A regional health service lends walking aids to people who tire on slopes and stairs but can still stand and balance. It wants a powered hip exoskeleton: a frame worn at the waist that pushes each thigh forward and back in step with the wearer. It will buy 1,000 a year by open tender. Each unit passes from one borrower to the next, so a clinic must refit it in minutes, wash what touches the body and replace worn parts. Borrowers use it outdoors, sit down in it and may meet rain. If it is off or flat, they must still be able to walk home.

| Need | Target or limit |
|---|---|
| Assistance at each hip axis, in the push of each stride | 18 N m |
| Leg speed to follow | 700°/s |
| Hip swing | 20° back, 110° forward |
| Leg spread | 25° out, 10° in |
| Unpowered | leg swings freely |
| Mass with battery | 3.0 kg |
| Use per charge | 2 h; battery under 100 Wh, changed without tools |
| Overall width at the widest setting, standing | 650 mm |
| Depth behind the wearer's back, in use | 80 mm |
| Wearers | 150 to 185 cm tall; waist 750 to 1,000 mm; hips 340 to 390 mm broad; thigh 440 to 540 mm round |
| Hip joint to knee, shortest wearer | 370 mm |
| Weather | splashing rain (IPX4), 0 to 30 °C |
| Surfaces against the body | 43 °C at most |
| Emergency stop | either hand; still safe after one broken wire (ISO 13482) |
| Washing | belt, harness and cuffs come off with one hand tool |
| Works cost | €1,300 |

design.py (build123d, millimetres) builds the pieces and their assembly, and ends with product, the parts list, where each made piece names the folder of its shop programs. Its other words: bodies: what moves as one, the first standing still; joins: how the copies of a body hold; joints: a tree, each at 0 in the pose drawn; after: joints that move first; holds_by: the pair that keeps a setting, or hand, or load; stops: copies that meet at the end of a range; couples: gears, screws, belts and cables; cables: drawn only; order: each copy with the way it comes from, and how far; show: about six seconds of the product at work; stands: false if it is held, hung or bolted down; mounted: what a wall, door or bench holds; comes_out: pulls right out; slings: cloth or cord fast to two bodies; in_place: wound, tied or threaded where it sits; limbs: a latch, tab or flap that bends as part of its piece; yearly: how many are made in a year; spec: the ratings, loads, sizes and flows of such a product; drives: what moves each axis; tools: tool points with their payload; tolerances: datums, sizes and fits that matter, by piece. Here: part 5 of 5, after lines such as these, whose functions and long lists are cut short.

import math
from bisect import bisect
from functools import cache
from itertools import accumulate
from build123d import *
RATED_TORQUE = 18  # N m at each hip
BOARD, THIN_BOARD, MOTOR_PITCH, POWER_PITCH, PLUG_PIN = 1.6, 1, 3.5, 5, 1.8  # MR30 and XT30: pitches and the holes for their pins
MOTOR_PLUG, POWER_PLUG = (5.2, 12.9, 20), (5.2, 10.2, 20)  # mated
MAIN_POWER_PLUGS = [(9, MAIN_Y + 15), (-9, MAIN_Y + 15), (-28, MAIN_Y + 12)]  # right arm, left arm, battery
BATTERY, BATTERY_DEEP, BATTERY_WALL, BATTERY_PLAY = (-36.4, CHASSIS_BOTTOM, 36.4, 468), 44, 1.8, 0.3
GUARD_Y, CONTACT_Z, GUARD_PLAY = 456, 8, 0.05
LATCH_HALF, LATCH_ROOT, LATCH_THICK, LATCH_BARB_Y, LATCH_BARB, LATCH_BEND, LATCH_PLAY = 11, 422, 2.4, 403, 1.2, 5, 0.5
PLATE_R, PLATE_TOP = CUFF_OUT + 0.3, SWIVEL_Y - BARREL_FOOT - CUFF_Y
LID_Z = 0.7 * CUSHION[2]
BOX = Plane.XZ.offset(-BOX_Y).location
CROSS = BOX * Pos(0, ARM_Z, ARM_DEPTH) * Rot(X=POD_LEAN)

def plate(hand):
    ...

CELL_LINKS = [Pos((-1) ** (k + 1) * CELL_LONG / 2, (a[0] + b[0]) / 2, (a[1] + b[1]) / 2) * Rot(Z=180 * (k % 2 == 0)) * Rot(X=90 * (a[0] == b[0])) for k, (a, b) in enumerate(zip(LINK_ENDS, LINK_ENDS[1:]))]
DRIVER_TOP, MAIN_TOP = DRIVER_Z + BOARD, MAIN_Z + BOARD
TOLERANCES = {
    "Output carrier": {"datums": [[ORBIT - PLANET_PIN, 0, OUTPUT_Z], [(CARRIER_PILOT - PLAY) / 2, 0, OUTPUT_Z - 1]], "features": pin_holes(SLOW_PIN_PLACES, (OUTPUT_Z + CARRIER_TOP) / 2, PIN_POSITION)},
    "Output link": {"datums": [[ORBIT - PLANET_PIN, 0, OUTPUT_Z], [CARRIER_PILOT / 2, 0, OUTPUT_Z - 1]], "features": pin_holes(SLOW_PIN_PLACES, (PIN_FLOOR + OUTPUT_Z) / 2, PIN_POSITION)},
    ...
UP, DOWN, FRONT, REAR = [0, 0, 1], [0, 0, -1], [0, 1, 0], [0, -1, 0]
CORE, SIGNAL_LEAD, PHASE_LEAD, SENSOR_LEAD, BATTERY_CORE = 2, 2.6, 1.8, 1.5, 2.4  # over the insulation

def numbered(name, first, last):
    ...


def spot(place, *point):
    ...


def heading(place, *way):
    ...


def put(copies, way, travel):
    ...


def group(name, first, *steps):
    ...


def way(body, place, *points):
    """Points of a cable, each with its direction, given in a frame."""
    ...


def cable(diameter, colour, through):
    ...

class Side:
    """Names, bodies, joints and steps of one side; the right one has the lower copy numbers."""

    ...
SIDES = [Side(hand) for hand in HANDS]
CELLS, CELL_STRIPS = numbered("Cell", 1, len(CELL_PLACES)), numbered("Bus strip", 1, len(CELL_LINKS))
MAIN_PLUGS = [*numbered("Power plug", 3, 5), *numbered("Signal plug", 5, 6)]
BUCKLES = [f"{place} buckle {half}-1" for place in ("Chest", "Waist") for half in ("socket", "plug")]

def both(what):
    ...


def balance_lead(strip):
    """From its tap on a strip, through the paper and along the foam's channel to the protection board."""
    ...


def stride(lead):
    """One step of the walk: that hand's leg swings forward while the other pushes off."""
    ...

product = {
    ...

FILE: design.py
    "limbs": [{"name": "battery latch", "of": "Battery lid-1", "box": [[-LATCH_HALF - 0.5, BATTERY[1] - 5, -LATCH_BARB - 1], [LATCH_HALF + 0.5, LATCH_ROOT, LID_Z + LATCH_THICK + 0.5]],
               "at": spot(BOX, 0, LATCH_ROOT, LID_Z + LATCH_THICK / 2), "axis": [-1, 0, 0], "range": [0, LATCH_BEND]}],
    "stops": [*both(Side.stops), {"joint": "battery", "at": 0, "between": ["Protection board-1", "Contact block-1"]}],
    "couples": both(Side.couples),
    "slings": [[side.one("Pod strap"), "frame", side["arm"]] for side in SIDES],
    "drives": [{"joint": side["hip"], "by": side.many(1, "Stator", "Rotor"), "rated": RATED_TORQUE, "peak": 30, "speed": 700, "brake": False} for side in SIDES],
    "tools": [{"on": side.one("Thigh plate"), "at": spot(plate(side.hand), 0, 0, PLATE_R), "payload_kg": 6} for side in SIDES],
    # Supply: 21.6 V (18 to 25.2) from six 20 A cells; their protection board cuts off at 18 A. Blade plug, 1.5 mm2 leads and an XT30 lead to the main board's 20 A fuse and power transistor.
    # 21.6 V switched, 14 A at most: a 10 A fuse, two XT30 and a 0.8 mm2 pair through each arm to that pod's driver, which draws 7 A at most. Off, the pack feeds nothing.
    # 3.3 V, from the switched rail: a step-down converter on the main board (radio controller, inertial sensor, CAN, 0.2 A) and one on each driver (controller, CAN, encoders, lamps, 0.15 A).
    # Motor: three 0.8 mm2 leads and an MR30 from the driver's six transistors: 5.2 A in walking, 12.3 A at rated torque, 21 A for the 0.3 s of a peak. No brake, no fan.
    # Thermistors in the winding (a two-core lead) and on the bridge: the driver lowers the torque as they warm, so that the housing stays under 43 C.
    # Every board has a conformal coat. Each driver clocks its CAN from a 24 MHz crystal.
    # Motor and output encoders: a five-core lead each to the driver. Each arm's five-core signal lead, with a plug of another series there: CAN high and low, the wake line, and the stop loop out and back.
    # Keys: a six-core lead to the driver. The lower key switches on and sets the assistance, which a green lamp in it blinks out; a red lamp in the upper one warns of a low pack or heat.
    # Stop: the upper keys of both pods are normally closed, in one loop that holds the power transistor's latch. A press, a broken core or a loose plug drops it, and only the lower key sets it again.
    "cables": [
        *both(Side.cables),
        *(cable(BATTERY_CORE, colour, way("frame", BOX, (k * POWER_PITCH / 2 - 5, BATTERY[3] + 6, CONTACT_Z + 4, 0, 0, 1), (k * POWER_PITCH / 2 - 6, BATTERY[3] + 6, 28, -0.2, 0, 1), (-17, BATTERY[3] + 8 - k, 38 + 1.4 * k, -1, 0.3, 0),
                                          (MAIN_POWER_PLUGS[2][0] - k * POWER_PITCH / 2, MAIN_POWER_PLUGS[2][1], MAIN_TOP + POWER_PLUG[2], 0, 0, -1))) for colour, k in (("red", 1), ("black", -1))),
        *map(balance_lead, CELL_LINKS[1:-1]),
    ],
    "order": [  # every screw that goes into metal, and the cam studs, have a nylon locking patch
        *both(Side.drive_steps), *both(Side.pod_steps), *both(Side.leg_steps),
        group("main board", "Main board-1", put(MAIN_PLUGS, REAR, 10)),
        group("box cover", "Lumbar cover-1", put(numbered("Box insert", 1, 4), FRONT, 10), put(numbered("Foot", 1, 2), DOWN, 10)),
        group("cells", CELLS[0], *(put(cell, way, 25) for cell, way in zip(CELLS[1:], (DOWN, DOWN, REAR, REAR, REAR))), put(CELL_STRIPS[::2], [-1, 0, 0], 10), put(CELL_STRIPS[1::2], [1, 0, 0], 10), put("Protection board-1", UP, 15),
              *(put(side.one(piece), side.out, 10) for piece in ("Cell paper", "Cell pad") for side in SIDES)),
        group("battery", "Battery tray-1", put("@cells", FRONT, 50), put("Battery lid-1", FRONT, 15)),
        group("cross", "Cross tube-1", *(put(side.one(piece), side.out, 35) for piece in ("Tube seal", "Arm clamp") for side in SIDES)),
        group("harness", "Belt-1", put(numbered("Belt strip", 1, 2), FRONT, 10), put([*numbered("Lumbar pad", 1, 2), "Yoke tape-1", *numbered("Strap lock", 1, 2)], FRONT, 15), put("Yoke-1", FRONT, 15),
              put(BUCKLES[:2], FRONT, 30), put(BUCKLES[2:], FRONT, 30),
              *({"put": [copy], "in_place": "threaded"} for side in SIDES for copy in (side.own("shoulder strap"), side.own("chest strap"), side.one("Waist strap")))),
        {"put": ["Chassis-1"]}, put(numbered("Stand-off", 1, 4), FRONT, 12), put(numbered("Clinch nut", 1, 4), REAR, 8), put(["Chassis liner-1", "Box gasket-1", *numbered("Battery pad", 1, 2)], REAR, 10),
        put("Contact block-1", REAR, 20), put("@main board", REAR, 30), put(numbered("Board screw", 1, 6), REAR, 30), put("@cross", REAR, 30), put(numbered("Clamp screw", 1, 8), FRONT, 16),
        *both(lambda side: [put(f"@{side.name} pod", side.out, 85), put(side.one("Stop screw"), FRONT, 15)]), put("Grommet-1", heading(CROSS, 0, 0, 1), 10),
        put("@box cover", REAR, 50), put(numbered("Box screw", 1, 4), FRONT, 12), put("Sacrum pad-1", FRONT, 10), put(numbered("Cam stud", 1, 2), REAR, 30), put(numbered("Cam washer", 1, 2), REAR, 18),
        *both(lambda side: [put(f"@{side.name} lever", REAR, 25), put(f"@{side.name} leg", side.out, 20), put(side.all("Socket jaw", 2), side.out, 15), put(side.all("Jaw screw", 4), side.out, 28)]),
        put("@harness", FRONT, 20), put(numbered("Belt screw", 1, 4), FRONT, 18),
        # These four straps come sewn to the belt, with their loops sewn shut; each loop is slipped on through the slit in its bar
        *({"put": [copy], "in_place": "threaded"} for side in SIDES for copy in (side.own("diagonal strap"), side.one("Pod strap"))),
        put("@battery", DOWN, 85),
    ],
    "show": [stride(1), stride(-1), stride(1), stride(-1),
             {"move": {"right hip": 95, "left hip": 0, "right abduction": 14, "left abduction": 2, "right swivel": 12, "left swivel": 0}, "seconds": 1.2},
             {"move": {"right hip": 0, "left hip": 95, "right abduction": 2, "left abduction": 14, "right swivel": 0, "left swivel": 12}, "seconds": 1.4},
             {"move": {side[joint]: 0 for side in SIDES for joint in ("hip", "abduction", "swivel")}, "seconds": 1}],
    "tolerances": TOLERANCES,
    "stands": False,
    "mounted": ["Belt-1"],  # the wearer carries it by belt and harness
    "spec": {"grams": 3000, "volts": 21.6, "run_hours": 2, "loads": [{"joint": side["hip"], "newton_metres": RATED_TORQUE} for side in SIDES]},
}
